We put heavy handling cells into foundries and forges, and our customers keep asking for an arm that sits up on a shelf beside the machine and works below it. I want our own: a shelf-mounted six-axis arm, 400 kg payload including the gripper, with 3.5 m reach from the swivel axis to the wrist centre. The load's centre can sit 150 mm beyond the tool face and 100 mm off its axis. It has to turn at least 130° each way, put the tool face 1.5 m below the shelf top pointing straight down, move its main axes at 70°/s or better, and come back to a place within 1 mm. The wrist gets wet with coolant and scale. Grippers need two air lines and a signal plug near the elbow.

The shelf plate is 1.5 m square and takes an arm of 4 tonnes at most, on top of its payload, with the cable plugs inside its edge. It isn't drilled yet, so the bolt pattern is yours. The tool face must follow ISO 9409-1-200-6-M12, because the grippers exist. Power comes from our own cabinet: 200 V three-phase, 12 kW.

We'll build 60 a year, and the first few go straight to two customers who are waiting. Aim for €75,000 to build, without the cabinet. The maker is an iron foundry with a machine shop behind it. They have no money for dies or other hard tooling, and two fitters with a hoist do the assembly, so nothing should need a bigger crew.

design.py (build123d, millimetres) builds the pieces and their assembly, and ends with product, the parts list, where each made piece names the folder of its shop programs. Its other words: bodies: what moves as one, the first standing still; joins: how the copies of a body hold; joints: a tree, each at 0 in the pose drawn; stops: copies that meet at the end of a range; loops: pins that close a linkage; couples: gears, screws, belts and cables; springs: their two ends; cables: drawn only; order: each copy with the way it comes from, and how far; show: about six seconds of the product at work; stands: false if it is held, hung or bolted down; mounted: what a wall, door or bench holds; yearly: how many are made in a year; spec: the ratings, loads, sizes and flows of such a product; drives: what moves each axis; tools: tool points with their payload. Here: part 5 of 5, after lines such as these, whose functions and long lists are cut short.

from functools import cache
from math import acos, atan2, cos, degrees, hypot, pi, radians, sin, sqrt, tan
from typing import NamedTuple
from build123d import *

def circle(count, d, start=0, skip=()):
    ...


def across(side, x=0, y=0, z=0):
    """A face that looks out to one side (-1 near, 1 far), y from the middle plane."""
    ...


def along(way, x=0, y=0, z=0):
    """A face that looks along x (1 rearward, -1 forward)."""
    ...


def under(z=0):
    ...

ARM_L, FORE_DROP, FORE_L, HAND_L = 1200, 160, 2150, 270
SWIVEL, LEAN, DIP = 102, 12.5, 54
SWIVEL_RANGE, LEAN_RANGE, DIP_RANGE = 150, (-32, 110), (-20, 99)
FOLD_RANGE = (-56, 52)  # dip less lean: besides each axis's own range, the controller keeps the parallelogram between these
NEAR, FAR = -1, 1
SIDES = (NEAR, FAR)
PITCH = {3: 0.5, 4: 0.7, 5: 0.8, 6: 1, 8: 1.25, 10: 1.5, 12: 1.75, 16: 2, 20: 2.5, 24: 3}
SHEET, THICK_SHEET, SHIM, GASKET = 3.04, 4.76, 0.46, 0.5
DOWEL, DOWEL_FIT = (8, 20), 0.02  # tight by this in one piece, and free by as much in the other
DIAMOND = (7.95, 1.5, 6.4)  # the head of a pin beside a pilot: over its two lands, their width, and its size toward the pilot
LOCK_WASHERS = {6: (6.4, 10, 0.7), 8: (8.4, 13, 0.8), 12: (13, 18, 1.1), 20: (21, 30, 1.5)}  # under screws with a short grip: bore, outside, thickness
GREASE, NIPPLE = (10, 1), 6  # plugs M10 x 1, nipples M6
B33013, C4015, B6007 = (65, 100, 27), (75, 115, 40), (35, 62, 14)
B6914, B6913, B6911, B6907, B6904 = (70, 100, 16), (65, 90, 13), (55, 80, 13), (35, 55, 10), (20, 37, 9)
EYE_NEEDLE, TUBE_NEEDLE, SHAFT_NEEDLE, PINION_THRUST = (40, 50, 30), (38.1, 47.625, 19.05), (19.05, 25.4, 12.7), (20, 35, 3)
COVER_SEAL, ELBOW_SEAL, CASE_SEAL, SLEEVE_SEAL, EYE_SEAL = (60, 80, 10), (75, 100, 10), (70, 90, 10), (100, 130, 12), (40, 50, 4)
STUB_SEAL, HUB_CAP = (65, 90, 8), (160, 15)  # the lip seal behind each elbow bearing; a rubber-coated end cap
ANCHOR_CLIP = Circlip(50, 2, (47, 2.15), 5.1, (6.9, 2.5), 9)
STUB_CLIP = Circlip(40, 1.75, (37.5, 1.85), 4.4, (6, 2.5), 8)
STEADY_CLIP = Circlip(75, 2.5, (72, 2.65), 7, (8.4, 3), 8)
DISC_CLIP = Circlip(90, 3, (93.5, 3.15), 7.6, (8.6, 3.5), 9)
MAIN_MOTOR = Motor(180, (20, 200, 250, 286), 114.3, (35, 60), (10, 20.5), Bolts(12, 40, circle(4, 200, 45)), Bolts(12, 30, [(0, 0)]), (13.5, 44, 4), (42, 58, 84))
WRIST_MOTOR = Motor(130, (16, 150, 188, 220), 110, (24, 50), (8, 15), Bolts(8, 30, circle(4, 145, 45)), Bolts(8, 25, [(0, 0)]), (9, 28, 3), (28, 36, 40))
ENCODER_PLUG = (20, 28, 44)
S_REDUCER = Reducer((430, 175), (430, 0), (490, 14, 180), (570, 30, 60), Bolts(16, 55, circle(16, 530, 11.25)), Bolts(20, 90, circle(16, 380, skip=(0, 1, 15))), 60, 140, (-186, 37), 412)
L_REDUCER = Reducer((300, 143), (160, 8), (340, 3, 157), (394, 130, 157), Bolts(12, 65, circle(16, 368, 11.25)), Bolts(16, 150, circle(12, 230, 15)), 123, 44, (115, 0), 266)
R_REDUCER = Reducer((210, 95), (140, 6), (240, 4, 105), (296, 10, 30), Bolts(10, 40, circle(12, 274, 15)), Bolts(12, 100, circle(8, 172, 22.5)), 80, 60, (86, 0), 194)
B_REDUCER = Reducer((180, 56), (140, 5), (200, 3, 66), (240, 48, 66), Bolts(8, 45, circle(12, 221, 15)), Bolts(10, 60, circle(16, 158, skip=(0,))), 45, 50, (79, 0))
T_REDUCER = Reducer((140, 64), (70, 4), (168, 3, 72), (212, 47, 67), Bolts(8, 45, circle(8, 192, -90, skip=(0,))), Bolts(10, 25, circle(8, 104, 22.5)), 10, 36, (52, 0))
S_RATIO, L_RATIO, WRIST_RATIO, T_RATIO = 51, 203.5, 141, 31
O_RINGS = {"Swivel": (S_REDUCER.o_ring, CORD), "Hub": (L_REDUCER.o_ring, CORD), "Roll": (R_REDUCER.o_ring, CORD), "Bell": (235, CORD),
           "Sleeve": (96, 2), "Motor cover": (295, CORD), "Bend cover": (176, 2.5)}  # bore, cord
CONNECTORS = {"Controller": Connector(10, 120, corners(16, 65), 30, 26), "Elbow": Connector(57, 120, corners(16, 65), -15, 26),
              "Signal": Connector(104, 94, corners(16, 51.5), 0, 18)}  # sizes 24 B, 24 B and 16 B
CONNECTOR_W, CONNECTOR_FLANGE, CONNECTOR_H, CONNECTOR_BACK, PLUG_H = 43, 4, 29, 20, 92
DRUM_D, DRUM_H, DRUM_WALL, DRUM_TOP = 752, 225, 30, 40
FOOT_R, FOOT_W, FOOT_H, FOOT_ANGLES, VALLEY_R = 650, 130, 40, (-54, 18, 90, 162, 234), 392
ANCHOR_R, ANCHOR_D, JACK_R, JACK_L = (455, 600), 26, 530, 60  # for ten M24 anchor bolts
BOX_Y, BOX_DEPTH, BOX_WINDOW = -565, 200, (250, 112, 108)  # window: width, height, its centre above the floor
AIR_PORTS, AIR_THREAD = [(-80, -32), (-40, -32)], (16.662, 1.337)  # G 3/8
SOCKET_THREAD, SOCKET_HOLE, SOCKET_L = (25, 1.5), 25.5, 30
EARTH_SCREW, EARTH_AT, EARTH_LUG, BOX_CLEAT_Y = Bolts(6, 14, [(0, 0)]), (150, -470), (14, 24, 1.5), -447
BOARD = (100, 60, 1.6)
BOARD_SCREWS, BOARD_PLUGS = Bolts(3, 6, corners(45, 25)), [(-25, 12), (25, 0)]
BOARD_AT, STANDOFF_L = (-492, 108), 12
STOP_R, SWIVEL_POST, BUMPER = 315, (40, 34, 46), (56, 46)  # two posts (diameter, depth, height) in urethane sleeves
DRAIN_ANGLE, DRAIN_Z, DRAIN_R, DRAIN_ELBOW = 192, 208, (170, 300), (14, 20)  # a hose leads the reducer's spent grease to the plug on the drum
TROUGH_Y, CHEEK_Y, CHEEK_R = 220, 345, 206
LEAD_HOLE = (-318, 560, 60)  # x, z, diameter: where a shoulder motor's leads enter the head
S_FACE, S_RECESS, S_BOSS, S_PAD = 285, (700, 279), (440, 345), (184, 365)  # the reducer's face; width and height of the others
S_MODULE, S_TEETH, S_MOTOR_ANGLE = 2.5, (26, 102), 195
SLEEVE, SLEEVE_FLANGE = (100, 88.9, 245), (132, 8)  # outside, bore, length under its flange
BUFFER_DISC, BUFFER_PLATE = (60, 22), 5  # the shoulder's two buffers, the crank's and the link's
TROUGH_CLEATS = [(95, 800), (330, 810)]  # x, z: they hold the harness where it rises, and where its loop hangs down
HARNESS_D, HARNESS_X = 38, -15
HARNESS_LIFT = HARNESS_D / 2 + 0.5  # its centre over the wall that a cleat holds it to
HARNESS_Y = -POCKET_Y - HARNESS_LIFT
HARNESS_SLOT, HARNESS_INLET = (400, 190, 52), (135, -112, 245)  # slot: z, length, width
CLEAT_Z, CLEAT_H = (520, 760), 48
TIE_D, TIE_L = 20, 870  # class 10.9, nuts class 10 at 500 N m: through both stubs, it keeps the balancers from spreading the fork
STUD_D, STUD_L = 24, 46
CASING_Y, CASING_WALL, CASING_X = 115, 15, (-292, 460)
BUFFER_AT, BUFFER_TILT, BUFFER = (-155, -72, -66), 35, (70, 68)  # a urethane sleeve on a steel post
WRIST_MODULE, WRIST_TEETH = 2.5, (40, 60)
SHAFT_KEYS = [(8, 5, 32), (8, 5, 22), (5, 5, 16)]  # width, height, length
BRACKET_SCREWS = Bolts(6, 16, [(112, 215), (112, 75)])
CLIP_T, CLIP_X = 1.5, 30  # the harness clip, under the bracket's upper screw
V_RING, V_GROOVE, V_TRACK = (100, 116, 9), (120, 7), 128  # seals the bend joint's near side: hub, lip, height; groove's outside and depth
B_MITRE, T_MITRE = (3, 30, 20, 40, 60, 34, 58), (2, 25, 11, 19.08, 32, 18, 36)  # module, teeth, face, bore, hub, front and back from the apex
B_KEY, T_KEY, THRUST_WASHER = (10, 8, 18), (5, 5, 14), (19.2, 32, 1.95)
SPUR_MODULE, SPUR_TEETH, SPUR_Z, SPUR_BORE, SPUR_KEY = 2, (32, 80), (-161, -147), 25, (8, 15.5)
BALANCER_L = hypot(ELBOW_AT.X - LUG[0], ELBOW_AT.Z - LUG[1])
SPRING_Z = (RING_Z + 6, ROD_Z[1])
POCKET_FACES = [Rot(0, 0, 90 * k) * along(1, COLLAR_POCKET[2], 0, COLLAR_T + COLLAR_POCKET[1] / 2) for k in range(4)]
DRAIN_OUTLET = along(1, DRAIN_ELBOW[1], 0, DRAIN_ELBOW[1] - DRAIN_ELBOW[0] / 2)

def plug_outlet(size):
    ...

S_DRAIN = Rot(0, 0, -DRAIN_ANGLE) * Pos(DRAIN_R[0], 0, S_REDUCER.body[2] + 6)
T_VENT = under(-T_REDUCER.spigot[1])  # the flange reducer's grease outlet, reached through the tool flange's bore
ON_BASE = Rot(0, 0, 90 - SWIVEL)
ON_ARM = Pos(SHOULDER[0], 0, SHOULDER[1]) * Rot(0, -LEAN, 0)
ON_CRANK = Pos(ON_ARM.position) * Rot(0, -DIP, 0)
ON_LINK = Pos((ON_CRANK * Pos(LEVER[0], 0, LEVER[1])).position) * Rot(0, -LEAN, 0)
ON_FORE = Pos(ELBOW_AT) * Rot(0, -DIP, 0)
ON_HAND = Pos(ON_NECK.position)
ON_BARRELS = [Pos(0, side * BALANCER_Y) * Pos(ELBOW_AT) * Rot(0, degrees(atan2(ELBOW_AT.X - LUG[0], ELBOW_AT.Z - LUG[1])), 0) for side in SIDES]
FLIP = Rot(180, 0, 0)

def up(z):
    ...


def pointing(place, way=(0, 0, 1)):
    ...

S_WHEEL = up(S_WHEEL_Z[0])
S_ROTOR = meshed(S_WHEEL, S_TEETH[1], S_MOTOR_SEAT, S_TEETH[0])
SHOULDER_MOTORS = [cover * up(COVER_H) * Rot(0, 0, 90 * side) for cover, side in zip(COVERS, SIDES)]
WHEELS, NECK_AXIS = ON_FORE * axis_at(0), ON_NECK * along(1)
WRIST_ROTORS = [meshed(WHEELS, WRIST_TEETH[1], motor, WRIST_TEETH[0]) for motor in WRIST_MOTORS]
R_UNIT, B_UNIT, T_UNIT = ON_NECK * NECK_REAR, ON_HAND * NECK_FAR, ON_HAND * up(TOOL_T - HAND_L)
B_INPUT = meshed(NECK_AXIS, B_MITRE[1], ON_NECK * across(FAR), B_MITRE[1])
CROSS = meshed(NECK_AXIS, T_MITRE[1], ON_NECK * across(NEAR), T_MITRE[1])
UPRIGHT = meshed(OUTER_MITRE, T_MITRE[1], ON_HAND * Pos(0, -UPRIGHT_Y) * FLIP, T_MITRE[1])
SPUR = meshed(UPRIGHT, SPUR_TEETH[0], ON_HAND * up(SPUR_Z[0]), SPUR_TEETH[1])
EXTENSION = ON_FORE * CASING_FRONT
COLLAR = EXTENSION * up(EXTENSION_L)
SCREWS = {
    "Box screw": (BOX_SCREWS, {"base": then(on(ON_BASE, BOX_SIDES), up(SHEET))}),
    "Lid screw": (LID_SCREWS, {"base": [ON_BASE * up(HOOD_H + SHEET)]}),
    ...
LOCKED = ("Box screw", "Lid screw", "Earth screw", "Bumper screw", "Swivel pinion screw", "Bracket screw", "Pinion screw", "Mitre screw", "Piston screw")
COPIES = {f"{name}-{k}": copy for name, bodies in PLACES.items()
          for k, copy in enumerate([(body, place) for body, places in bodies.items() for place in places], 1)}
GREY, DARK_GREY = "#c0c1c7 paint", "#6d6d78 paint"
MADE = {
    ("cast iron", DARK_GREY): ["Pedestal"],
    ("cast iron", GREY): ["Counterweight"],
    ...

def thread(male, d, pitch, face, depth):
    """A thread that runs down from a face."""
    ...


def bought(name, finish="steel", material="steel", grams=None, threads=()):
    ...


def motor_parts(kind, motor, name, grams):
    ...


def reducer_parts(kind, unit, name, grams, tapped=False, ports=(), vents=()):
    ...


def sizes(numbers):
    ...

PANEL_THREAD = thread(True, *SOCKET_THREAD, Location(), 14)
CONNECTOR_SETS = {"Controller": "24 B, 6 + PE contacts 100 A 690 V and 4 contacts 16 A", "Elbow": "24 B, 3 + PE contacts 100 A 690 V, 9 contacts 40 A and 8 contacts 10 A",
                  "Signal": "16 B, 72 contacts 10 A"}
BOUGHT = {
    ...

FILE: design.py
    **motor_parts("Wrist", WRIST_MOTOR, "AC servo motor 200 V 2.5 kW 12 N m with 24 V brake and absolute encoder", (8200, 2900, 2300, 600)),
    **reducer_parts("Swivel", S_REDUCER, f"hollow cycloidal reducer 7000 N m, {S_RATIO}:1, with main bearings", (62000, 90000, 8000), True, [S_DRAIN]),
    **reducer_parts("Shoulder", L_REDUCER, f"cycloidal reducer 9000 N m, {L_RATIO}:1, with main bearings and input gear", (30000, 70000, 1500)),
    **reducer_parts("Roll", R_REDUCER, f"hollow cycloidal reducer 2000 N m, {WRIST_RATIO}:1, with main bearings", (10000, 18000, 2000)),
    **reducer_parts("Bend", B_REDUCER, f"flat cycloidal reducer 2000 N m, {WRIST_RATIO}:1, with main and input bearings", (6000, 10500, 1200)),
    **reducer_parts("Flange", T_REDUCER, f"cycloidal reducer 900 N m, {T_RATIO}:1, with main bearings", (4500, 6000, 700), tapped=True, vents=[T_VENT]),
    **{f"{number} {part} ring": bought(f"sealed ball bearing {number}-2RS C3, {sizes(size)}", grams=grams / 2) for part in ("inner", "outer") for number, size, grams in
       ((6914, B6914, 340), (6913, B6913, 210), (6911, B6911, 190), (6907, B6907, 74), (6007, B6007, 155), (6904, B6904, 36))},
    **{f"C4015 {part} ring": bought(f"sealed toroidal roller bearing C 4015 V C3, {sizes(C4015)}, 345 kN static", grams=750) for part in ("inner", "outer")},
    "Taper cone": bought(f"tapered roller bearing 33013, {sizes(B33013)}", grams=520),
    "Taper cup": bought(f"tapered roller bearing 33013, {sizes(B33013)}", grams=240),
    "Eye bearing": bought(f"needle roller bearing NK 40/30, {sizes(EYE_NEEDLE)}", grams=125),
    "Shaft bearing": bought(f"drawn cup needle bearing SCE128, {sizes(SHAFT_NEEDLE)}", grams=15),
    "Bend steady": bought(f"sealed drawn cup needle bearing SCE2412, {sizes(TUBE_NEEDLE)}", grams=62),
    "Flange steady": bought(f"sealed drawn cup needle bearing SCE128, {sizes(SHAFT_NEEDLE)}", grams=15),
    "Pinion bearing": bought(f"needle thrust bearing AXK 2035 with washer, {sizes(PINION_THRUST)}", grams=12),
    **{name: bought(f"radial lip seal {sizes(size)}", "black rubber", "rubber NBR") for name, size in
       (("Sleeve seal", SLEEVE_SEAL), ("Motor cover seal", COVER_SEAL), ("Elbow seal", ELBOW_SEAL), ("Stub seal", STUB_SEAL), ("Case seal", CASE_SEAL))},
    "Link seal": bought(f"radial lip seal with dust lip {sizes(ELBOW_SEAL)}", "black rubber", "rubber NBR"),
    "Eye seal": bought(f"needle bearing sealing ring G {sizes(EYE_SEAL)}", "black rubber", "rubber NBR"),
    "Neck seal": bought(f"V-ring seal for {V_RING[0]} mm", "black rubber", "rubber NBR"),
    "Hub cap": bought(f"sealing end cap {sizes(HUB_CAP)}", "black rubber", "rubber NBR"),
    **{f"{name} O-ring": {"bought": f"ORING {inside}x{cord}", "material": "rubber NBR"} for name, (inside, cord) in O_RINGS.items()},
    **{f"{name} circlip": bought(f"circlip DIN {standard} {sizes(clip[:2])}", "blackened steel", "spring steel") | {"flexible": True}
       for name, standard, clip in (("Anchor", 471, ANCHOR_CLIP), ("Stub", 471, STUB_CLIP), ("Steady", 471, STEADY_CLIP), ("Disc", 472, DISC_CLIP))},
    "Dowel": {"bought": f"ISO2338 {DOWEL[0]}x{DOWEL[1]}"},
    "Diamond pin": bought(f"hardened and ground diamond dowel pin {sizes(DOWEL)}, shank m6 as ISO 8734, head {DIAMOND[0]}"),
    **{f"Lock washer M{size}": bought(f"serrated conical lock washer M{size}, {sizes(washer)}", "zinc steel", "spring steel") for size, washer in LOCK_WASHERS.items()},
    **{name: bought(f"parallel key DIN 6885 {sizes(size)}") for name, size in
       zip(("Roll key", "Bend key", "Flange key", "Sleeve key", "Mitre key"), (*SHAFT_KEYS, B_KEY, T_KEY))},
    "Bend mitre gear": bought(f"hardened mitre gear, module {B_MITRE[0]}, {B_MITRE[1]} teeth"),
    "Flange mitre gear": bought(f"hardened mitre gear, module {T_MITRE[0]}, {T_MITRE[1]} teeth"),
    "Thrust washer": bought("bronze thrust washer 19 x 32 x 2", "bronze", "phosphor bronze"),
    "Swivel washer": bought("washer DIN 440 M12"),
    "Pinion washer": bought("washer DIN 440 M8"),
    "Mitre washer": bought("washer DIN 440 M6"),
    **{name: bought(f"hardened washer ISO 7089 M{size}, 300 HV", GREY) for name, size in (("Collar washer", 12), ("Cover washer", 12), ("Bend washer", 8))},
    "Jack nut": {"bought": "ISO4032 M20", "finish": "blackened steel"},
    "Jack screw": {"bought": f"ISO4017 M20x{JACK_L}", "finish": "blackened steel"},
    "Eye stud": {"bought": f"ROD M{STUD_D}x{STUD_L}"},
    "Tie rod": {"bought": f"ROD M{TIE_D}x{TIE_L}", "finish": "blackened steel"},
    "Tie nut": {"bought": f"ISO4032 M{TIE_D}", "finish": GREY},
    "Standoff": {"bought": f"STANDOFF M3x{STANDOFF_L}"},
    "Eyebolt": bought("lifting eyebolt DIN 580 M24", "zinc steel", grams=870, threads=[thread(True, 24, 3, Location(), 36)]),
    "Grease plug": bought("screw plug DIN 908 M10x1", "zinc steel", threads=[thread(True, *GREASE, Location(), 8)]),
    "Grease nipple": bought("grease nipple DIN 71412 A M6", "zinc steel", threads=[thread(True, NIPPLE, PITCH[NIPPLE], Location(), 5.5)]),
    "Drain elbow": bought("elbow union M10x1 for 8 mm hose", "nickel", "brass", threads=[thread(True, *GREASE, Location(), 8)]),
    "Earth lug": bought("ring terminal M6, 16 mm2, for the protective earth", "nickel", "copper"),
    "Stop buffer": bought(f"urethane buffer on a steel plate {sizes(BUFFER_DISC)}", "black rubber", "TPU"),
    "Swivel bumper": bought(f"urethane buffer sleeve {sizes(BUMPER)}", "black rubber", "TPU"),
    "Elbow buffer": bought(f"urethane buffer sleeve {sizes(BUFFER)}", "#4a2a12 plastic", "TPU"),
    "Harness cleat": bought(f"cable cleat for {HARNESS_D} mm", "black plastic", "PA6"),
    "Harness clip": bought(f"P-clip {HARNESS_D} mm", "zinc steel"),
    "Battery pack": bought("encoder battery pack, lithium 3.6 V 8 Ah, with lead and plug", "black plastic", "ABS", 90),
    **{f"{name} {part}": bought(f"coded heavy-duty connector set, size {rating}, with locking levers", "#8d8f94 paint", "aluminium", 450)
       for name, rating in CONNECTOR_SETS.items() for part in ("socket", "plug")},
    "User socket": bought("circular panel socket M25, 35 pins", "#3f7d4e paint", "aluminium", 70, [PANEL_THREAD]),
    "Dust cap": bought("push-on dust cap 25", "#b0282c plastic", "HDPE"),
    "Air port": bought("bulkhead union G 3/8, M25", "nickel", "brass", threads=[thread(False, *AIR_THREAD, up(14), 12), PANEL_THREAD]),
    "Ring nut": bought("ring nut M25x1.5", "nickel", "brass", threads=[thread(False, *SOCKET_THREAD, FLIP, 6)]),
    **{name: bought(f"right-angle {kind} plug M{size[0]}", "#26262a paint", "aluminium", grams, [thread(False, size[0], pitch, FLIP, 13)]) for name, kind, size, pitch, grams in
       (("Main power plug", "power and brake", MAIN_MOTOR.plug, 1.5, 260), ("Wrist power plug", "power and brake", WRIST_MOTOR.plug, 1.5, 130), ("Encoder plug", "encoder", ENCODER_PLUG, 1, 70))},
}


def named(*names):
    """Copies by their own names, by their piece's name, or as (piece, first, last)."""
    found = []
    for name in names:
        if isinstance(name, tuple):
            found += [f"{name[0]}-{k}" for k in range(name[1], name[2] + 1)]
        else:
            found += [copy for copy in COPIES if name in (copy, copy.rsplit("-", 1)[0])]
    return found


def where(copy):
    return COPIES[named(copy)[0]][1]


def join(kind, first, second):
    """Joins copies pair by pair, or each of the first to a single second."""
    first, second = named(*first), named(*second)
    return [[a, b, kind] for a, b in zip(first, second * len(first))]


def rounded(vector):
    return [round(v, 6) for v in vector]


def washer_under(copy):
    washers = named(*(f"Lock washer M{size}" for size in LOCK_WASHERS))
    return min(washers, key=lambda washer: (where(washer).position - where(copy).position).length)


def fit(*names, travel=None, way=(0, 0, 1), aside=()):
    """Steps for copies that come in along an axis of their own; those that come the same way share a step. A screw's lock washer goes first."""
    steps, washers = {}, [washer_under(copy) for copy in named(*names) if copy in named(*LOCKED)]
    for copy in named(*names):
        place, piece = where(copy), copy.rsplit("-", 1)[0]
        far, heading = travel or SCREWS[piece][0].length + 5, pointing(place, way)
        move = {"path": [rounded(move) for move in (heading * far, *aside)]} if aside else {"from": rounded(heading), "travel": far}
        steps.setdefault(str(move), {"put": [], **move})["put"].append(copy)
    return (fit(*washers, travel=travel or 10) if washers else []) + list(steps.values())


def unit(*names, travel, way=(0, 0, 1)):
    """The parts of one bought unit go in together."""
    return [{"put": named(*names), "from": rounded(pointing(where(names[0]), way)), "travel": travel}]


def bearing(number, k, travel=40, way=(0, 0, 1)):
    rings = ("Taper cone", "Taper cup") if number == 33013 else (f"{number} inner ring", f"{number} outer ring")
    return unit(*(f"{part}-{k}" for part in rings), travel=travel, way=way)


def first(*names):
    return [{"put": named(*names)}]


def group(name, steps, travel, way=(0, 0, 1), frame=None):
    """Built aside, then brought in along an axis of its first piece."""
    frame = frame or where(next(step for step in steps if "put" in step)["put"][0])
    built = [step for step in steps if "group" in step]
    return [*built, {"group": name, "steps": [step for step in steps if "put" in step]}, {"put": [f"@{name}"], "from": rounded(pointing(frame, way)), "travel": travel}]


BACK, RADIAL = (0, 0, -1), (1, 0, 0)


def motor_steps(kind, k, drive, fixings):
    parts = [f"{kind} motor {part}-{k}" for part in ("frame", "rotor", "brake", "encoder")]
    steps = first(*parts) + fit(drive, travel=70, way=BACK) + [step for name in fixings for step in fit(name, travel=90)]
    steps += fit(f"{kind} power plug-{k}", f"Encoder plug-{k + 3 * (kind == 'Wrist')}", travel=20)
    return group(f"{kind.lower()} motor {k}", steps, 140) + fit((f"{kind} motor screw", 4 * k - 3, 4 * k))


def shoulder_steps(k):
    cover = first(f"Motor cover-{k}") + fit(f"Motor cover seal-{k}", travel=40, way=BACK) + fit(f"Motor cover O-ring-{k}", travel=15, way=BACK)
    cover += fit(("Grease plug", 2 * k - 1, 2 * k), travel=15)
    reducer = first(f"Shoulder reducer case-{k}", f"Shoulder reducer carrier-{k}") + fit(f"Diamond pin-{k + 1}", f"Hub O-ring-{k}", travel=20, way=BACK)
    return (group(f"shoulder reducer {k}", reducer, 160) + fit(("Hub screw", 12 * k - 11, 12 * k))
            + group(f"motor cover {k}", cover, 20) + fit(("Cover washer", 16 * k - 15, 16 * k), travel=15) + fit(("Cover screw", 16 * k - 15, 16 * k))
            + motor_steps("Main", k + 1, f"Shoulder reducer input-{k}", [f"Draw screw-{k}"]))


def balancer_steps(k):
    def one(*names, **how):
        return [step for name in names for step in fit(f"{name}-{k}", **how)]

    def eye(n, way):
        return (fit(f"Eye stud-{n}", travel=40, way=way) + fit(f"Rod eye-{n}", travel=40, way=(0, 1, 0)) + fit(f"Eye bearing-{n}", travel=45)
                + fit(("Eye seal", 2 * n - 1, 2 * n), f"Grease nipple-{n + 4}", travel=10))

    rod = first(f"Balancer rod-{k}") + one("Piston", "Guide ring", travel=40) + one("Piston screw")
    steps = (first(f"Barrel tube-{k}") + one("Barrel head", travel=20) + one("Barrel ring", travel=20, way=BACK) + eye(k, (0, 0, 1))
             + group(f"rod {k}", rod, 780, BACK) + one("Outer spring", "Middle spring", "Inner spring", travel=760, way=BACK)
             + group(f"barrel cap {k}", first(f"Barrel cap-{k}") + one("Rod bush", travel=60), 80, BACK) + fit(("Barrel screw", 8 * k - 7, 8 * k)) + eye(k + 2, (0, 0, 1)))
    return group(f"balancer {k}", steps, 200, (0, SIDES[k - 1], 0))


def collar_screws(k):
    """Each pocket's three washers and screws are laid in from outside, then run home with an offset key."""
    pockets = [(k * 12 + 3 * n + 1, pointing((EXTENSION, COLLAR)[k] * face) * 60) for n, face in enumerate(POCKET_FACES)]
    return [step for n, out in pockets for step in fit(("Collar washer", n, n + 2), travel=5, aside=[out]) + fit(("Collar screw", n, n + 2), aside=[out])]


def roll_case_screws():
    """Each is brought in from the side, behind the hand, and driven along the forearm."""
    centre = (R_UNIT * under(R_REDUCER.flange[1])).position
    return [step for copy in named("Roll case screw") for step in fit(copy, aside=[where(copy).position - centre])]

def link_eye(k):
    near, far = 2 * k + 1, 2 * k + 2
    return (bearing(33013, near, 50) + fit(f"Cone spacer-{k}", travel=60) + bearing(33013, far, 50)
            + fit(("Link seal", near - 2, far - 2), f"Grease nipple-{k}", travel=20))


def stub_steps(k):
    return group(f"elbow stub {k}", first(f"Elbow stub-{k}") + fit(f"Stub shim-{k}", travel=350, way=BACK), 350)


TO_FAR_SIDE = Vector(0, 150, 0)
BOX_STEPS = (
    fit("Jack nut", "Earth lug", "Harness cleat-5", "Drain elbow-2", "Grease plug-14", travel=20) + fit("Jack screw", travel=70) + fit("Earth screw", ("Cleat screw", 9, 10))
    + group("connector box", first("Box wall") + fit("Standoff", travel=20, way=BACK) + fit("Battery board", "Battery pack", travel=30) + fit("Board screw", "Battery screw")
            + fit(("User socket", 3, 4), travel=20) + fit(("Ring nut", 5, 6), travel=20), 220, (0, -1, 0)) + fit("Box screw")
    + group("connector plate", first("Connector plate") + fit(*(f"{name} socket" for name in CONNECTORS), ("User socket", 1, 2), ("Air port", 1, 2), travel=30)
            + fit("Socket screw") + fit(("Ring nut", 1, 4), travel=20), 30)
    + fit("Plate screw") + fit("Box lid", travel=60) + fit("Lid screw") + fit(*(f"{name} plug" for name in CONNECTORS), "Dust cap", travel=20))
SWIVEL_STEPS = (
    group("swivel reducer", first("Swivel reducer case", "Swivel reducer carrier", "Swivel reducer input") + fit("Swivel wheel", travel=40)
          + fit("Sleeve seal", "Drain elbow-1", travel=20) + fit("Swivel O-ring", travel=20, way=BACK), 160, BACK)
    + fit("Swivel case screw") + fit("Swivel post", "Swivel ring", travel=110) + fit("Swivel bumper", "Ring screw", travel=60)
    + group("turning head", first("Turning head") + fit("Diamond pin-1", travel=20, way=BACK), 100) + fit("Swivel output screw") + fit("Grease plug-5", travel=15)
    + group("cable sleeve", first("Cable sleeve") + fit("Sleeve O-ring", travel=240, way=BACK), 260) + fit("Sleeve screw")
    + motor_steps("Main", 1, "Swivel pinion", ["Swivel washer", "Swivel pinion screw"]) + fit("Anchor pin", "Eyebolt", travel=70) + fit("Anchor circlip", travel=15)
    + fit(("Stop buffer", 1, 3), ("Harness cleat", 3, 4), travel=30) + fit(("Bumper screw", 1, 3), travel=45) + fit(("Cleat screw", 5, 8)))
ARM_STEPS = (
    group("lower arm", first("Lower arm") + bearing("C4015", 1, 50) + fit("Stop buffer-4", travel=30) + fit("Bumper screw-4", travel=45)
          + group("crank", first("Crank") + fit("Steady pin", travel=200) + fit("Crank pin", travel=260), 200, (0, 1, 0))
          + fit("Steady circlip", travel=250) + fit("Hub cap", travel=30, way=BACK), 600, frame=Location())
    + shoulder_steps(1) + shoulder_steps(2)
    + fit("Seal collar-2", travel=110, way=BACK) + group("link", first("Link rod") + link_eye(1) + link_eye(2), 110, (0, -1, 0))
    + fit("Seal collar-1", ("Seal collar", 3, 4), travel=20) + fit("Pin cap-1", travel=20) + fit(("Pin cap screw", 1, 3)))
# the shafts are nested from the inside out, each with its bearing on its wheel; a forked plate in front of that wheel presses on the outer ring
FLANGE_SHAFT_STEPS = (
    first("Flange shaft") + fit("Flange key-2", travel=15, way=RADIAL)
    + group("flange wheel", first("Flange wheel") + bearing(6907, 1, way=BACK) + bearing(6907, 2), 70))
BEND_SHAFT_STEPS = (
    first("Bend shaft") + fit("Flange steady-2", travel=670, way=BACK) + fit("Flange steady-1", travel=30, way=BACK) + fit("Flange steady-3", travel=1220)
    + fit("Flange steady-4", travel=620) + fit("Bend key-2", travel=15, way=RADIAL) + group("bend wheel", first("Bend wheel") + bearing(6911, 1, way=BACK), 50)
    + group("flange shaft", FLANGE_SHAFT_STEPS, 2550))
ROLL_SHAFT_STEPS = (
    first("Roll shaft") + fit("Bend steady-1", travel=620, way=BACK) + fit("Bend steady-2", travel=820) + fit("Shaft sleeve", travel=1020)
    + fit("Roll key", travel=15, way=RADIAL) + group("roll wheel", first("Roll wheel") + bearing(6914, 1, way=BACK), 60)
    + group("bend shaft", BEND_SHAFT_STEPS, 2470))
SHAFT_STEPS = group("roll shaft", ROLL_SHAFT_STEPS, 2550) + fit("Bend key-1", "Flange key-1", travel=15, way=RADIAL)
FOREARM_STEPS = (
    group("forearm", first("Elbow casing") + fit("Stub seal", travel=60) + bearing(33013, 1, 60) + bearing(33013, 2, 60) + fit("Elbow seal", "Case seal-1", travel=50)
          + fit("Elbow post", "Dowel-1", ("Grease nipple", 3, 4), travel=70) + fit("Diamond pin-7", travel=20, way=BACK) + fit("Elbow buffer", travel=80)
          + group("extension", first("Forearm extension") + fit("Shaft disc-1", travel=40) + bearing(6913, 1) + fit("Disc circlip", travel=25), 20) + collar_screws(0)
          + group("forearm tube", first("Forearm tube") + fit("Tube collar", travel=20, way=BACK) + fit("Bell", "Tube boss", travel=20)
                  + fit("Shaft disc-2", travel=130) + fit("Case seal-2", travel=120), 20) + collar_screws(1) + fit(("Grease plug", 8, 9), travel=15)
          + SHAFT_STEPS + fit("Case gasket", travel=110) + fit("Gear case", travel=110) + fit("Tie bar", ("Grease plug", 6, 7), travel=20) + fit("Gear case screw", "Tie bar screw")
          + [step for k, axis in enumerate(("Roll", "Bend", "Flange"), 1) for step in motor_steps("Wrist", k, f"{axis} pinion", [f"Pinion washer-{k}", f"Pinion screw-{k}"])]
          + group("socket bracket", first("Socket bracket") + fit("User socket-5", ("Air port", 3, 4), travel=20) + fit(("Ring nut", 7, 9), travel=20), 250, (0, -1, 0))
          + fit("Harness clip", travel=20) + fit("Bracket screw"), 500, frame=ON_ARM)
    + stub_steps(1) + stub_steps(2) + fit("Stub screw") + fit("Lever pin", travel=270, way=BACK) + fit("Lever cap", "Pin cap-2", travel=20) + fit("Lever cap screw", ("Pin cap screw", 4, 6)))
MITRE_STEPS = (
    first("Wrist neck")
    + group("bend sleeve", first("Bend sleeve") + bearing(6911, 2, 70, BACK) + bearing(6911, 3) + fit("Shaft bearing", travel=25, way=BACK) + fit("Sleeve key", travel=15, way=RADIAL), 300)
    + fit("Neck spacer", travel=90) + fit("Bend mitre gear-1", travel=22, way=BACK, aside=[TO_FAR_SIDE])
    + group("mitre spindle", first("Mitre spindle") + fit("Mitre key-5", travel=15, way=RADIAL) + fit("Spindle coupling", travel=30) + fit("Thrust washer-2", travel=150, way=BACK), 320)
    + fit("Thrust washer-1", travel=24, way=BACK, aside=[TO_FAR_SIDE]) + fit("Mitre key-4", travel=10, way=RADIAL, aside=[pointing(NECK_AXIS) * -25, TO_FAR_SIDE])
    + fit("Flange mitre gear-1", travel=22, way=BACK, aside=[TO_FAR_SIDE]) + bearing(6911, 4) + fit("Neck seal", "Grease plug-13", travel=15)
    + group("roll reducer", first("Roll reducer case", "Roll reducer carrier", "Roll reducer input") + fit("Diamond pin-4", "Roll O-ring", travel=20, way=BACK) + fit("Bell O-ring", travel=80), 20)
    + fit("Roll output screw"))
HAND_STEPS = (
    fit("Bend housing", travel=300, way=BACK) + fit("Dowel-2", "Diamond pin-8", travel=20, way=BACK)
    + group("bend reducer", first("Bend reducer case", "Bend reducer carrier", "Bend reducer input") + fit("Bend mitre gear-2", "Diamond pin-5", travel=35, way=BACK), 100) + fit("Bend output screw")
    + group("bend cover", first("Bend cover") + fit("Bend cover O-ring", travel=15, way=BACK), 20) + fit("Bend washer", travel=15) + fit("Bend case screw")
    + group("trunnion", first("Trunnion")
            + group("cross shaft", first("Cross shaft") + bearing(6904, 2) + fit("Mitre key-2", travel=15, way=RADIAL) + fit("Flange mitre gear-3", travel=30, way=BACK)
                    + fit("Mitre washer", travel=20) + fit("Mitre screw"), 80)
            + bearing(6904, 1, way=BACK) + fit("Mitre key-1", travel=40, way=RADIAL) + fit("Flange mitre gear-2", travel=30, way=BACK), 140) + fit("Trunnion screw")
    + group("upright shaft", first("Upright shaft") + bearing(6007, 1, 130) + bearing(6907, 3, 50) + fit("Mitre key-3", travel=15, way=RADIAL)
            + fit("Flange mitre gear-4", travel=30, way=BACK), 160)
    + group("flange reducer", first("Flange reducer case", "Flange reducer carrier", "Flange reducer input") + fit("Diamond pin-6", travel=20, way=BACK)
            + fit("Gear plate", travel=40) + fit("Spur wheel", "Pinion bearing", travel=25), 30, BACK)
    + fit("Gear plate screw", "Flange case screw") + fit("Tool flange", travel=25, way=BACK) + fit("Tool flange screw")
    + fit("Side gasket", travel=15) + fit("Side cover", travel=15) + fit("Side cover screw") + fit(("Grease plug", 10, 12), "Grease plug-15", travel=15))
# the wrist is built and run on the bench; on the arm the bend shaft's key enters first, then the roll shaft's, then the flange shaft's
WRIST_STEPS = group("wrist", MITRE_STEPS + HAND_STEPS, 320, (-1, 0, 0)) + roll_case_screws()
LAST_STEPS = (
    fit("Counterweight", travel=30, way=RADIAL) + fit("Weight screw", travel=340) + fit(("Harness cleat", 1, 2), travel=90) + fit(("Cleat screw", 1, 4))
    + balancer_steps(1) + balancer_steps(2) + fit("Eye cap", travel=15) + fit("Eye cap screw")
    + fit("Stub washer", travel=20) + fit("Stub circlip", travel=15) + fit("Tie rod", travel=TIE_L) + fit("Stub cap", travel=40) + fit("Tie nut", travel=30))


def hinge(name, base, moves, place, **more):
    return {"name": name, "type": "hinge", "on": base, "moves": moves, "at": rounded(place.position), "axis": rounded(pointing(place)), **more}


def spins(body, base, place):
    return hinge(body, base, body, place)


def geared(follows, drive, ratio, *between, **more):
    return {"follows": follows, "drive": drive, "ratio": ratio, "between": named(*between), **more}


def drive(joint, kind, k, rated, peak, speed=80, **more):
    return {"joint": joint, "by": [f"{kind} motor frame-{k}", f"{kind} motor rotor-{k}"], "rated": rated, "peak": peak, "speed": speed, "brake": True, **more}


def point(frame, x=0, y=0, z=0):
    return rounded((frame * Pos(x, y, z)).position)


AXES = ("swivel", "shoulder", "elbow", "roll", "bend", "flange")


def others_held(axis):
    return {other: 0 for other in AXES if other != axis}


def pose(*angles, seconds):
    return {"move": dict(zip(AXES, angles)), "seconds": seconds}


def keyed(key, shaft, hub):
    return {"between": [shaft, hub], "at": point(where(key), 3), "axis": rounded(pointing(where(key)))}


FRAMES = {"base": ON_BASE, "head": Location(), "arm": ON_ARM, "fore": ON_FORE}
POWER_D, ENCODER_D, HOSE_D, BUNDLE_D = 18, 8, 12, 30
SLEEVE_Z = (S_BOSS[1] - SLEEVE[2], S_BOSS[1] + SLEEVE_FLANGE[1])
HARNESS_GREY = "#aaa4a0 plastic"
UP, DOWN = (0, 0, 1), (0, 0, -1)


def via(body, *stops):
    """Stops (x, y, z, heading) in a link's own frame."""
    return [[body, point(FRAMES[body], *stop[:3]), rounded(pointing(FRAMES[body], stop[3]).normalized())] for stop in stops]


def end(copy, face, way):
    """A lead's end on a face of a plug or socket: leaving it (1) or entering it (-1)."""
    body, place = COPIES[copy]
    return [[body, point(place * face), rounded(pointing(place * face) * way)]]


def cable(d, finish, *runs):
    return {"d": d, "finish": finish, "through": [stop for run in runs for stop in run]}


def socket_back(name, z):
    return end(f"{name} socket-1", Pos(0, z - BOX_WINDOW[2]) * under(-CONNECTOR_BACK), 1)


def up_the_sleeve(x, y, low, high):
    """Under the swivel reducer at height low, then up the cable sleeve at x, y of the base, upright from high on."""
    top = (ON_BASE * Pos(x, y)).position
    return via("base", (x, y - high + low, low, (0, 1, 0)), (x, y, high, UP)) + via("head", (top.X, top.Y, SLEEVE_Z[1], UP))


def to_head(socket, z, lane, x, y, low, bend=62):
    """From a socket's back at height z through the pedestal's window at lane (x, z), and up the sleeve."""
    return socket_back(socket, z) + via("base", (lane[0], -345, lane[1], (0, 1, -0.2))) + up_the_sleeve(x, y, low, max(SLEEVE_Z[0], low + bend))


def to_shoulder(side, lift):
    """Through the trough's wall, the box under the cheek and the lead hole."""
    x, z = LEAD_HOLE[:2]
    return via("head", (10, side * 110, 500 + lift, (-0.3, side, 0.3)), (-150, side * 232, 520 + lift, (-1, side * 0.8, 0.1)), (x, side * 410, z + lift, (0, side, 0)))


def to_wrist(plug, size, *stops):
    return via("fore", (*BUNDLE_END, (1, 0, 0.2)), *stops) + end(plug, plug_outlet(size), -1)


BRANCH, BUNDLE_END = (152, -58, 342), (575, 135, 350)
HARNESS_START = (CONNECTORS["Elbow"].x, BOX_CLEAT_Y - 15, FOOT_H + HARNESS_LIFT)
RISER, DROP = [(x, HARNESS_LIFT - TROUGH_Y, z) for x, z in TROUGH_CLEATS]
ARCH_R, ARCH_Z = (DROP[0] - RISER[0]) / 2, 840
# the harness has no jacket through the swivel, so its strands twist one by one: the signals in the middle, two air hoses and three motor leads round them
STRANDS = [(14, 0, 0), *((d, *at) for d, at in zip((HOSE_D, HOSE_D, 10, 10, 10), circle(5, HARNESS_D - HOSE_D)))]
JACKET_END, JACKET_WAY, JACKET_Z = (42, -315, 58), (-0.22, 1, -0.15), 650
# the jacket also stops between the lower arm's window and the clip, so over the elbow the strands bend one by one in a free bow
CLIP_AT = (BRACKET_SCREWS.points[0][0] + CLIP_X, -CASING_Y - SHEET - CLIP_T - HARNESS_LIFT, BRACKET_SCREWS.points[0][1])
WINDOW_WAY = (0.85, 0, 0.53)
BOW_START, BOW_MIDDLE, BOW_END = (80, HARNESS_Y, 903, WINDOW_WAY), (155, CLIP_AT[1], 1080, UP), (*CLIP_AT[:2], CLIP_AT[2] - 15, UP)


def strand(a, b):
    """From the jacket's end in the pedestal to its start in the head, a and b off the harness's middle."""
    x, y, z = JACKET_END
    return via("base", (x + a, y, z + b, JACKET_WAY)) + up_the_sleeve(12 + a, -14 - b, 20 + b, 140) + via("head", (RISER[0] + a, RISER[1] - b, JACKET_Z, UP))


def elbow_strand(a, b):
    """From the jacket's end on the lower arm to its start on the elbow casing, a behind the harness's middle and b beside it."""
    def beside(x, y, z, way):
        return x + a * way[2], y + b, z - a * way[0], way
    return via("arm", beside(*BOW_START), beside(*BOW_MIDDLE)) + via("fore", beside(*BOW_END))


HARNESS_TAIL = socket_back("Elbow", 70) + via("base", (*HARNESS_START, (0, 1, 0)), (57, -400, 61, (-0.05, 1, 0)), (*JACKET_END, JACKET_WAY))
HARNESS = (
    via("head", (*RISER[:2], JACKET_Z, UP), (*RISER[:2], ARCH_Z, UP), (RISER[0] + ARCH_R, RISER[1], ARCH_Z + ARCH_R, (1, 0, 0)), (*DROP[:2], ARCH_Z, DOWN), (*DROP[:2], DROP[2] - 20, DOWN))
    # from the second cleat it hangs in a free loop, which the arm takes up as it leans forward
    + via("head", (DROP[0], -180, 610, (0, 0.2, -1)), (190, -130, 470, (-1, 0.3, 0)), (50, -100, 610, (0, 0.05, 1)), (5, -108, 900, (-0.25, 0, 1)))
    + via("arm", (HARNESS_INLET[0] + 88, HARNESS_INLET[1], 120, UP), (*HARNESS_INLET, (-1, 0.05, 0.38)), (72, -106, 270, (-1, 0.1, 0.4)), (HARNESS_X, -103, 392, (0, -0.15, 1)),
          *[(HARNESS_X, HARNESS_Y, z, UP) for z in (CLEAT_Z[0] - 15, CLEAT_Z[1] + 15)], (44, HARNESS_Y, 881, WINDOW_WAY), BOW_START))
HARNESS_TOP = via("fore", BOW_END, (*CLIP_AT, UP), (*BRANCH, (0.1, 1, 0.45)))
CABLES = [
    *[cable(c.cable, "black rubber", end(f"{name} plug-1", up(PLUG_H), 1), via("base", (c.x + 30, BOX_Y - 340, c.cable / 2, (0.2, -1, 0)))) for name, c in CONNECTORS.items()],
    *[cable(6, "#9bb02e plastic", socket_back(name, 155), end("Earth lug-1", along(-1, -EARTH_LUG[1], 0, 4.5), -1)) for name in ("Controller", "Elbow")],
    cable(3, "black plastic", end("Battery pack-1", up(17), 1), end("Battery board-1", Pos(*BOARD_PLUGS[0], BOARD[2]), -1)),
    cable(5, "black plastic", end("Battery board-1", Pos(*BOARD_PLUGS[1], BOARD[2]), 1), end("Signal socket-1", Pos(0, 32) * under(-CONNECTOR_BACK), -1)),
    *[cable(d, "black plastic", end(port, under(-14), 1), via("base", (HARNESS_START[0] - 10, HARNESS_START[1] - 20, HARNESS_START[2] + 4, (1, 0.6, 0)))) for d, port in
      (*((6, f"User socket-{k}") for k in range(1, 5)), (HOSE_D, "Air port-1"), (HOSE_D, "Air port-2"))],
    cable(ENCODER_D, "black rubber", socket_back("Signal", 76), via("base", (HARNESS_START[0] + 10, HARNESS_START[1] - 20, HARNESS_START[2] + 4, (-1, 1.5, 0)))),
    cable(8, "clear", end("Drain elbow-1", DRAIN_OUTLET, 1), via("base", (*circle(1, 600, DRAIN_ANGLE + 17)[0], 125, UP)), end("Drain elbow-2", DRAIN_OUTLET, -1)),
    cable(POWER_D, "black rubber", to_head("Controller", 130, (-5, 105), -18, 29, 12), via("head", (20, 130, 490, (-0.5, 1, 0.4))), end("Main power plug-1", plug_outlet(MAIN_MOTOR.plug), -1)),
    cable(ENCODER_D, "black rubber", to_head("Signal", 122, (85, 110), 30, 22, 55), via("head", (5, 80, 560, (-0.2, 0.5, 1))), end("Encoder plug-1", plug_outlet(ENCODER_PLUG), -1)),
    *[cable(POWER_D, "#77777c plastic", to_head(*way_in), to_shoulder(side, -9), via("head", (-285, side * 462, 650, (0.3, -side * 0.3, 1))),
            end(f"Main power plug-{k}", plug_outlet(MAIN_MOTOR.plug), -1))
      for k, side, way_in in ((2, NEAR, ("Controller", 105, (-30, 90), -26, -14, 55)), (3, FAR, ("Elbow", 125, (25, 115), -27, 9, 33)))],
    *[cable(ENCODER_D, "black rubber", to_head("Signal", *way_in), to_shoulder(side, 12), via("head", (-312, side * 520, 690, (0, side * 0.6, 1))),
            end(f"Encoder plug-{k}", plug_outlet(ENCODER_PLUG), -1)) for k, side, way_in in ((2, NEAR, (108, (60, 110), -8, -38, 70, 30)), (3, FAR, (94, (85, 95), 36, 8, 65)))],
    cable(HARNESS_D, HARNESS_GREY, HARNESS_TAIL),
    *[cable(d, "black rubber", strand(a, b)) for d, a, b in STRANDS],
    cable(HARNESS_D, HARNESS_GREY, HARNESS),
    *[cable(d, HARNESS_GREY, elbow_strand(a, b)) for d, a, b in STRANDS],
    cable(HARNESS_D, HARNESS_GREY, HARNESS_TOP),
    *[cable(d, "black plastic", via("fore", (*BRANCH, (0, 1, 0))), end(port, under(-14), -1)) for d, port in ((6, "User socket-5"), (HOSE_D, "Air port-3"), (HOSE_D, "Air port-4"))],
    cable(BUNDLE_D, HARNESS_GREY, via("fore", (*BRANCH, (0.5, -1, -0.2)), (235, -136, 258, (1, -0.1, -0.9)), (338, -142, 192, (1, 0, 0)), (415, -132, 268, (0, 0.1, 1)),
                                      (335, -92, 345, (-1, 0.45, 0.1)), (235, 10, 335, (-0.3, 1, -0.1)), (330, 125, 312, (1, 0.25, -0.1)), (*BUNDLE_END, (1, 0, 0.2)))),
    cable(10, "black rubber", to_wrist("Wrist power plug-1", WRIST_MOTOR.plug, (645, 122, 385, (1, -0.2, 0)))),
    cable(10, "black rubber", to_wrist("Wrist power plug-2", WRIST_MOTOR.plug, (640, 135, 270, (0.1, 0, -1)), (675, 55, 192, (0.1, -1, 0)))),
    cable(10, "black rubber", to_wrist("Wrist power plug-3", WRIST_MOTOR.plug, (675, 205, 270, (0.1, 0.2, -1)))),
    cable(ENCODER_D, "black rubber", to_wrist("Encoder plug-4", ENCODER_PLUG, (725, 122, 375, (1, -0.2, 0)))),
    cable(ENCODER_D, "black rubber", to_wrist("Encoder plug-5", ENCODER_PLUG, (725, 155, 280, (0.3, 0, -1)), (765, 60, 190, (0, -1, 0)))),
    cable(ENCODER_D, "black rubber", to_wrist("Encoder plug-6", ENCODER_PLUG, (755, 205, 280, (0.2, 0.2, -1)))),
]
BALANCERS = list(zip(("near", "far"), ON_BARRELS))
BEND = 90 - DIP
FOLD_STOPS = [DIP - LEAN - FOLD_RANGE[1] - 1, DIP - LEAN - FOLD_RANGE[0] + 0.5]  # where the buffers touch

product = {
    "name": "Shelf-mounted six-axis arm, 400 kg",
    "yearly": 60,
    "pieces": {name: {"folder": name.lower().replace(" ", "_"), "material": material, "finish": finish} for (material, finish), names in MADE.items() for name in names} | BOUGHT,
    "bodies": {body: [copy for copy in COPIES if COPIES[copy][0] == body] for body in dict.fromkeys(body for body, _ in COPIES.values())},
    "joins": [
        *join("press", ["Standoff"], ["Box wall"]),
        *join("press", ["Dust cap"], ["User socket-1"]),
        *join("press", ["Sleeve seal"], ["Swivel reducer case"]),
        *join("press", ["Swivel post"], ["Pedestal"]),
        *join("press", ["Swivel bumper", "Elbow buffer"], ["Swivel post", "Elbow post"]),
        *join("press", [("Diamond pin", 1, 6)], ["Turning head", *(f"{kind} reducer carrier" for kind in ("Shoulder", "Roll", "Bend", "Flange"))]),
        *join("press", ["Dowel-2", "Diamond pin-8", "6007 outer ring"], ["Bend housing"]),
        *join("press", ["Swivel wheel"], ["Swivel reducer input"]),
        *join("press", ["Anchor pin"], ["Turning head"]),
        *join("snap", ["Anchor circlip", "Stub circlip", "Steady circlip", "Disc circlip"], ["Anchor pin", "Elbow stub", "Steady pin", "Shaft disc-1"]),
        *join("press", ["Motor cover seal"], ["Motor cover"]),
        *join("press", ["Steady pin", "Crank pin"], ["Crank"]),
        *join("press", ["C4015 inner ring", "C4015 outer ring", "Hub cap"], ["Steady pin", "Lower arm", "Lower arm"]),
        *join("press", [("Taper cone", 3, 4)], ["Crank pin"]),
        *join("press", [("Taper cup", 1, 2), "Elbow seal", "Stub seal", "Case seal-1", "6914 outer ring", "Elbow post", "Dowel-1", "Diamond pin-7"], ["Elbow casing"]),
        *join("press", [("Taper cup", 3, 6), "Link seal"], ["Link rod"]),
        *join("weld", ["Barrel head", "Barrel ring"], ["Barrel tube"]),
        *join("press", ["Rod bush", "Guide ring", "Eye bearing"], ["Barrel cap", "Piston", "Rod eye"]),
        *join("press", ["Eye seal"], [f"Rod eye-{k}" for k in range(1, 5) for _ in SIDES]),
        *join("weld", ["Tube collar", "Bell", "Tube boss"], ["Forearm tube"]),
        *join("press", ["Shaft disc", "6913 outer ring", "Case seal-2"], ["Forearm extension", "Bell", "Shaft disc"]),
        *join("glue", ["Roll wheel", "Shaft sleeve", "Bend steady"], ["Roll shaft"]),
        *join("glue", ["Bend wheel", "Flange steady"], ["Bend shaft"]),
        *join("glue", ["Flange wheel"], ["Flange shaft"]),
        *join("glue", ["Spindle coupling", "Flange mitre gear-1"], ["Mitre spindle"]),
        *join("glue", ["Flange mitre gear-2", "Flange mitre gear-4"], ["Cross shaft", "Upright shaft"]),
        *join("press", ["6914 inner ring", "6911 outer ring-1"], ["Roll wheel"]),
        *join("press", ["6911 inner ring-1", "6907 outer ring-1"], ["Bend wheel"]),
        *join("press", [("6907 inner ring", 1, 2)], ["Flange wheel"]),
        *join("press", [("6911 inner ring", 2, 3), "Shaft bearing", "Bend mitre gear-1"], ["Bend sleeve"]),
        *join("press", ["6911 outer ring-4", "Neck seal"], ["Wrist neck"]),
        *join("press", ["Bend mitre gear-2"], ["Bend reducer input"]),
        *join("glue", ["Spur wheel"], ["Flange reducer input"]),
        *join("press", ["6904 inner ring"], ["Cross shaft"]),
        *join("press", ["6904 outer ring"], ["Trunnion"]),
        *join("press", ["6907 inner ring-3", "6007 inner ring"], ["Upright shaft"]),
    ],
    "joints": [
        hinge("swivel", "base", "head", up(DRUM_H), range=[way * SWIVEL_RANGE - SWIVEL for way in SIDES]),
        hinge("shoulder", "head", "arm", ON_ARM * across(NEAR), range=[lean - LEAN for lean in LEAN_RANGE], after={"elbow": 14}),
        hinge("elbow", "head", "crank", ON_CRANK * across(FAR), range=[DIP - dip for dip in DIP_RANGE[::-1]], after={"shoulder": 22}),
        hinge("forearm pivot", "arm", "fore", ON_FORE * across(FAR), range=FOLD_STOPS),
        hinge("link pivot", "crank", "link", ON_LINK * across(FAR)),
        hinge("roll", "fore", "neck", NECK_AXIS, range=[-360, 360], after=others_held("roll")),
        hinge("bend", "neck", "hand", ON_HAND * across(FAR), range=[BEND - 120, BEND + 120], after=others_held("bend")),
        hinge("flange", "hand", "flange", T_UNIT, range=[-360, 360], after=others_held("flange")),
        *[hinge(f"{side} barrel pivot", "arm", f"{side} barrel", frame * across(FAR)) for side, frame in BALANCERS],
        *[hinge(f"{side} rod", f"{side} barrel", f"{side} rod", frame * FLIP) | {"type": "slide"} for side, frame in BALANCERS],
        spins("swivel wheel", "head", S_WHEEL), spins("swivel rotor", "head", S_ROTOR),
        spins("shoulder rotor", "head", SHOULDER_MOTORS[0]), spins("elbow rotor", "head", SHOULDER_MOTORS[1]),
        *[spins(f"{axis} rotor", "fore", rotor) for axis, rotor in zip(("roll", "bend", "flange"), WRIST_ROTORS)],
        *[spins(body, "fore", WHEELS) for body in ("roll shaft", "bend shaft", "flange shaft")],
        spins("bend sleeve", "neck", NECK_AXIS), spins("bend input", "neck", B_INPUT), spins("mitre spindle", "neck", NECK_AXIS), spins("cross shaft", "neck", CROSS),
        spins("outer mitre", "hand", CROSS), spins("upright shaft", "hand", UPRIGHT), spins("flange input", "hand", SPUR),
    ],
    "stops": [{"joint": "forearm pivot", "at": at, "between": named(*pair)} for at, pair in zip(FOLD_STOPS, (("Elbow buffer", "Lower arm"), ("Link rod", "Stop buffer-4")))],
    "loops": [{"between": ["link", "fore"], "at": point(ON_LINK, z=ARM_L), "axis": [0, 1, 0]},
              *[{"between": [f"{side} rod", "head"], "at": point(frame, z=-BALANCER_L), "axis": [0, 1, 0]} for side, frame in BALANCERS],
              # the wrist is a differential: three sliding keys pass the drives from one link's gears to the next one's
              keyed("Bend key-1", "bend shaft", "bend sleeve"), keyed("Flange key-1", "flange shaft", "mitre spindle"), keyed("Mitre key-2", "cross shaft", "outer mitre")],
    "couples": [
        geared("swivel wheel", "swivel", -S_RATIO, "Swivel reducer input", "Swivel reducer carrier", unit=True),
        geared("swivel rotor", "swivel wheel", -S_TEETH[1] / S_TEETH[0], "Swivel pinion", "Swivel wheel"),
        geared("shoulder rotor", "shoulder", L_RATIO, "Shoulder reducer input-1", "Shoulder reducer carrier-1", unit=True),
        geared("elbow rotor", "elbow", L_RATIO, "Shoulder reducer input-2", "Shoulder reducer carrier-2", unit=True),
        geared("roll shaft", "roll", WRIST_RATIO, "Roll reducer input", "Roll reducer carrier", unit=True),
        geared("bend input", "bend", WRIST_RATIO, "Bend reducer input", "Bend reducer case", unit=True),
        geared("bend sleeve", "bend input", -1, "Bend mitre gear"),
        geared("flange input", "flange", T_RATIO, "Flange reducer input", "Flange reducer carrier", unit=True),
        geared("upright shaft", "flange input", SPUR_TEETH[1] / SPUR_TEETH[0], "Upright shaft", "Spur wheel"),
        geared("outer mitre", "upright shaft", 1, ("Flange mitre gear", 3, 4)),
        geared("mitre spindle", "cross shaft", -1, ("Flange mitre gear", 1, 2)),
        *[geared(f"{axis.lower()} rotor", wheel, -WRIST_TEETH[1] / WRIST_TEETH[0], f"{axis} pinion", f"{axis} wheel")
          for axis, wheel in (("Roll", "roll shaft"), ("Bend", "bend shaft"), ("Flange", "flange shaft"))],
    ],
    "springs": [{"copy": f"{kind} spring-{k}", "from": [f"{side} barrel", point(frame, z=SPRING_Z[0])], "to": [f"{side} rod", point(frame, z=SPRING_Z[1])]}
                for k, (side, frame) in enumerate(BALANCERS, 1) for kind in ("Outer", "Middle", "Inner")],
    "drives": [drive("swivel", "Main", 1, 7000, 17500), drive("shoulder", "Main", 2, 8300, 20500), drive("elbow", "Main", 3, 8300, 20500),
               drive("roll", "Wrist", 1, 1960, 4900), drive("bend", "Wrist", 2, 1960, 4900, **{"with": "roll"}), drive("flange", "Wrist", 3, 830, 2100, 160, **{"with": "bend"})],
    "tools": [{"on": "Tool flange-1", "at": point(ON_HAND, z=-HAND_L), "payload_kg": 400}],
    # Rails, all from the controller: 200 V three-phase from its amplifiers, to each main motor 55 A rated and 130 A for three seconds, on 10 mm2
    # cores and 100 A contacts, and to each wrist motor 18 A rated and 45 A peak, on 2.5 mm2 and 40 A contacts; 24 V, 1.2 A to each brake from
    # its brake unit, in the motor's power lead; 5 V, 0.2 A to each encoder from its servo board.
    # The controller socket feeds the swivel and shoulder motors and brakes; the elbow socket the elbow's, and the wrist's through the harness;
    # the signal socket all six encoders, which take 3.6 V, 0.2 mA from the battery board. The user lines and two air hoses run in the harness.
    # Protective earth comes in on the leading contact of both power sockets, goes to the lug on the pedestal, and in each power lead to its motor's frame.
    # The stop buttons are on the controller and its pendant; they open the amplifiers' contactors and the brake rail.
    "cables": CABLES,
    "order": first("Pedestal") + BOX_STEPS + SWIVEL_STEPS + ARM_STEPS + FOREARM_STEPS + WRIST_STEPS + LAST_STEPS,
    "show": [pose(0, 10, 45, 0, -45, 0, seconds=1), pose(-90, 45, 40, 0, -40, 180, seconds=1.5), pose(-90, 20, 60, 90, 40, 360, seconds=1.5), pose(0, 0, 0, 0, 0, 0, seconds=2.5)],
    "stands": False,
    "mounted": ["Pedestal-1"],
    "spec": {"grams": 3600000, "volts": 200, "watts": 12000, "mates": [["Tool flange-1", "PCD 200"]]},
}
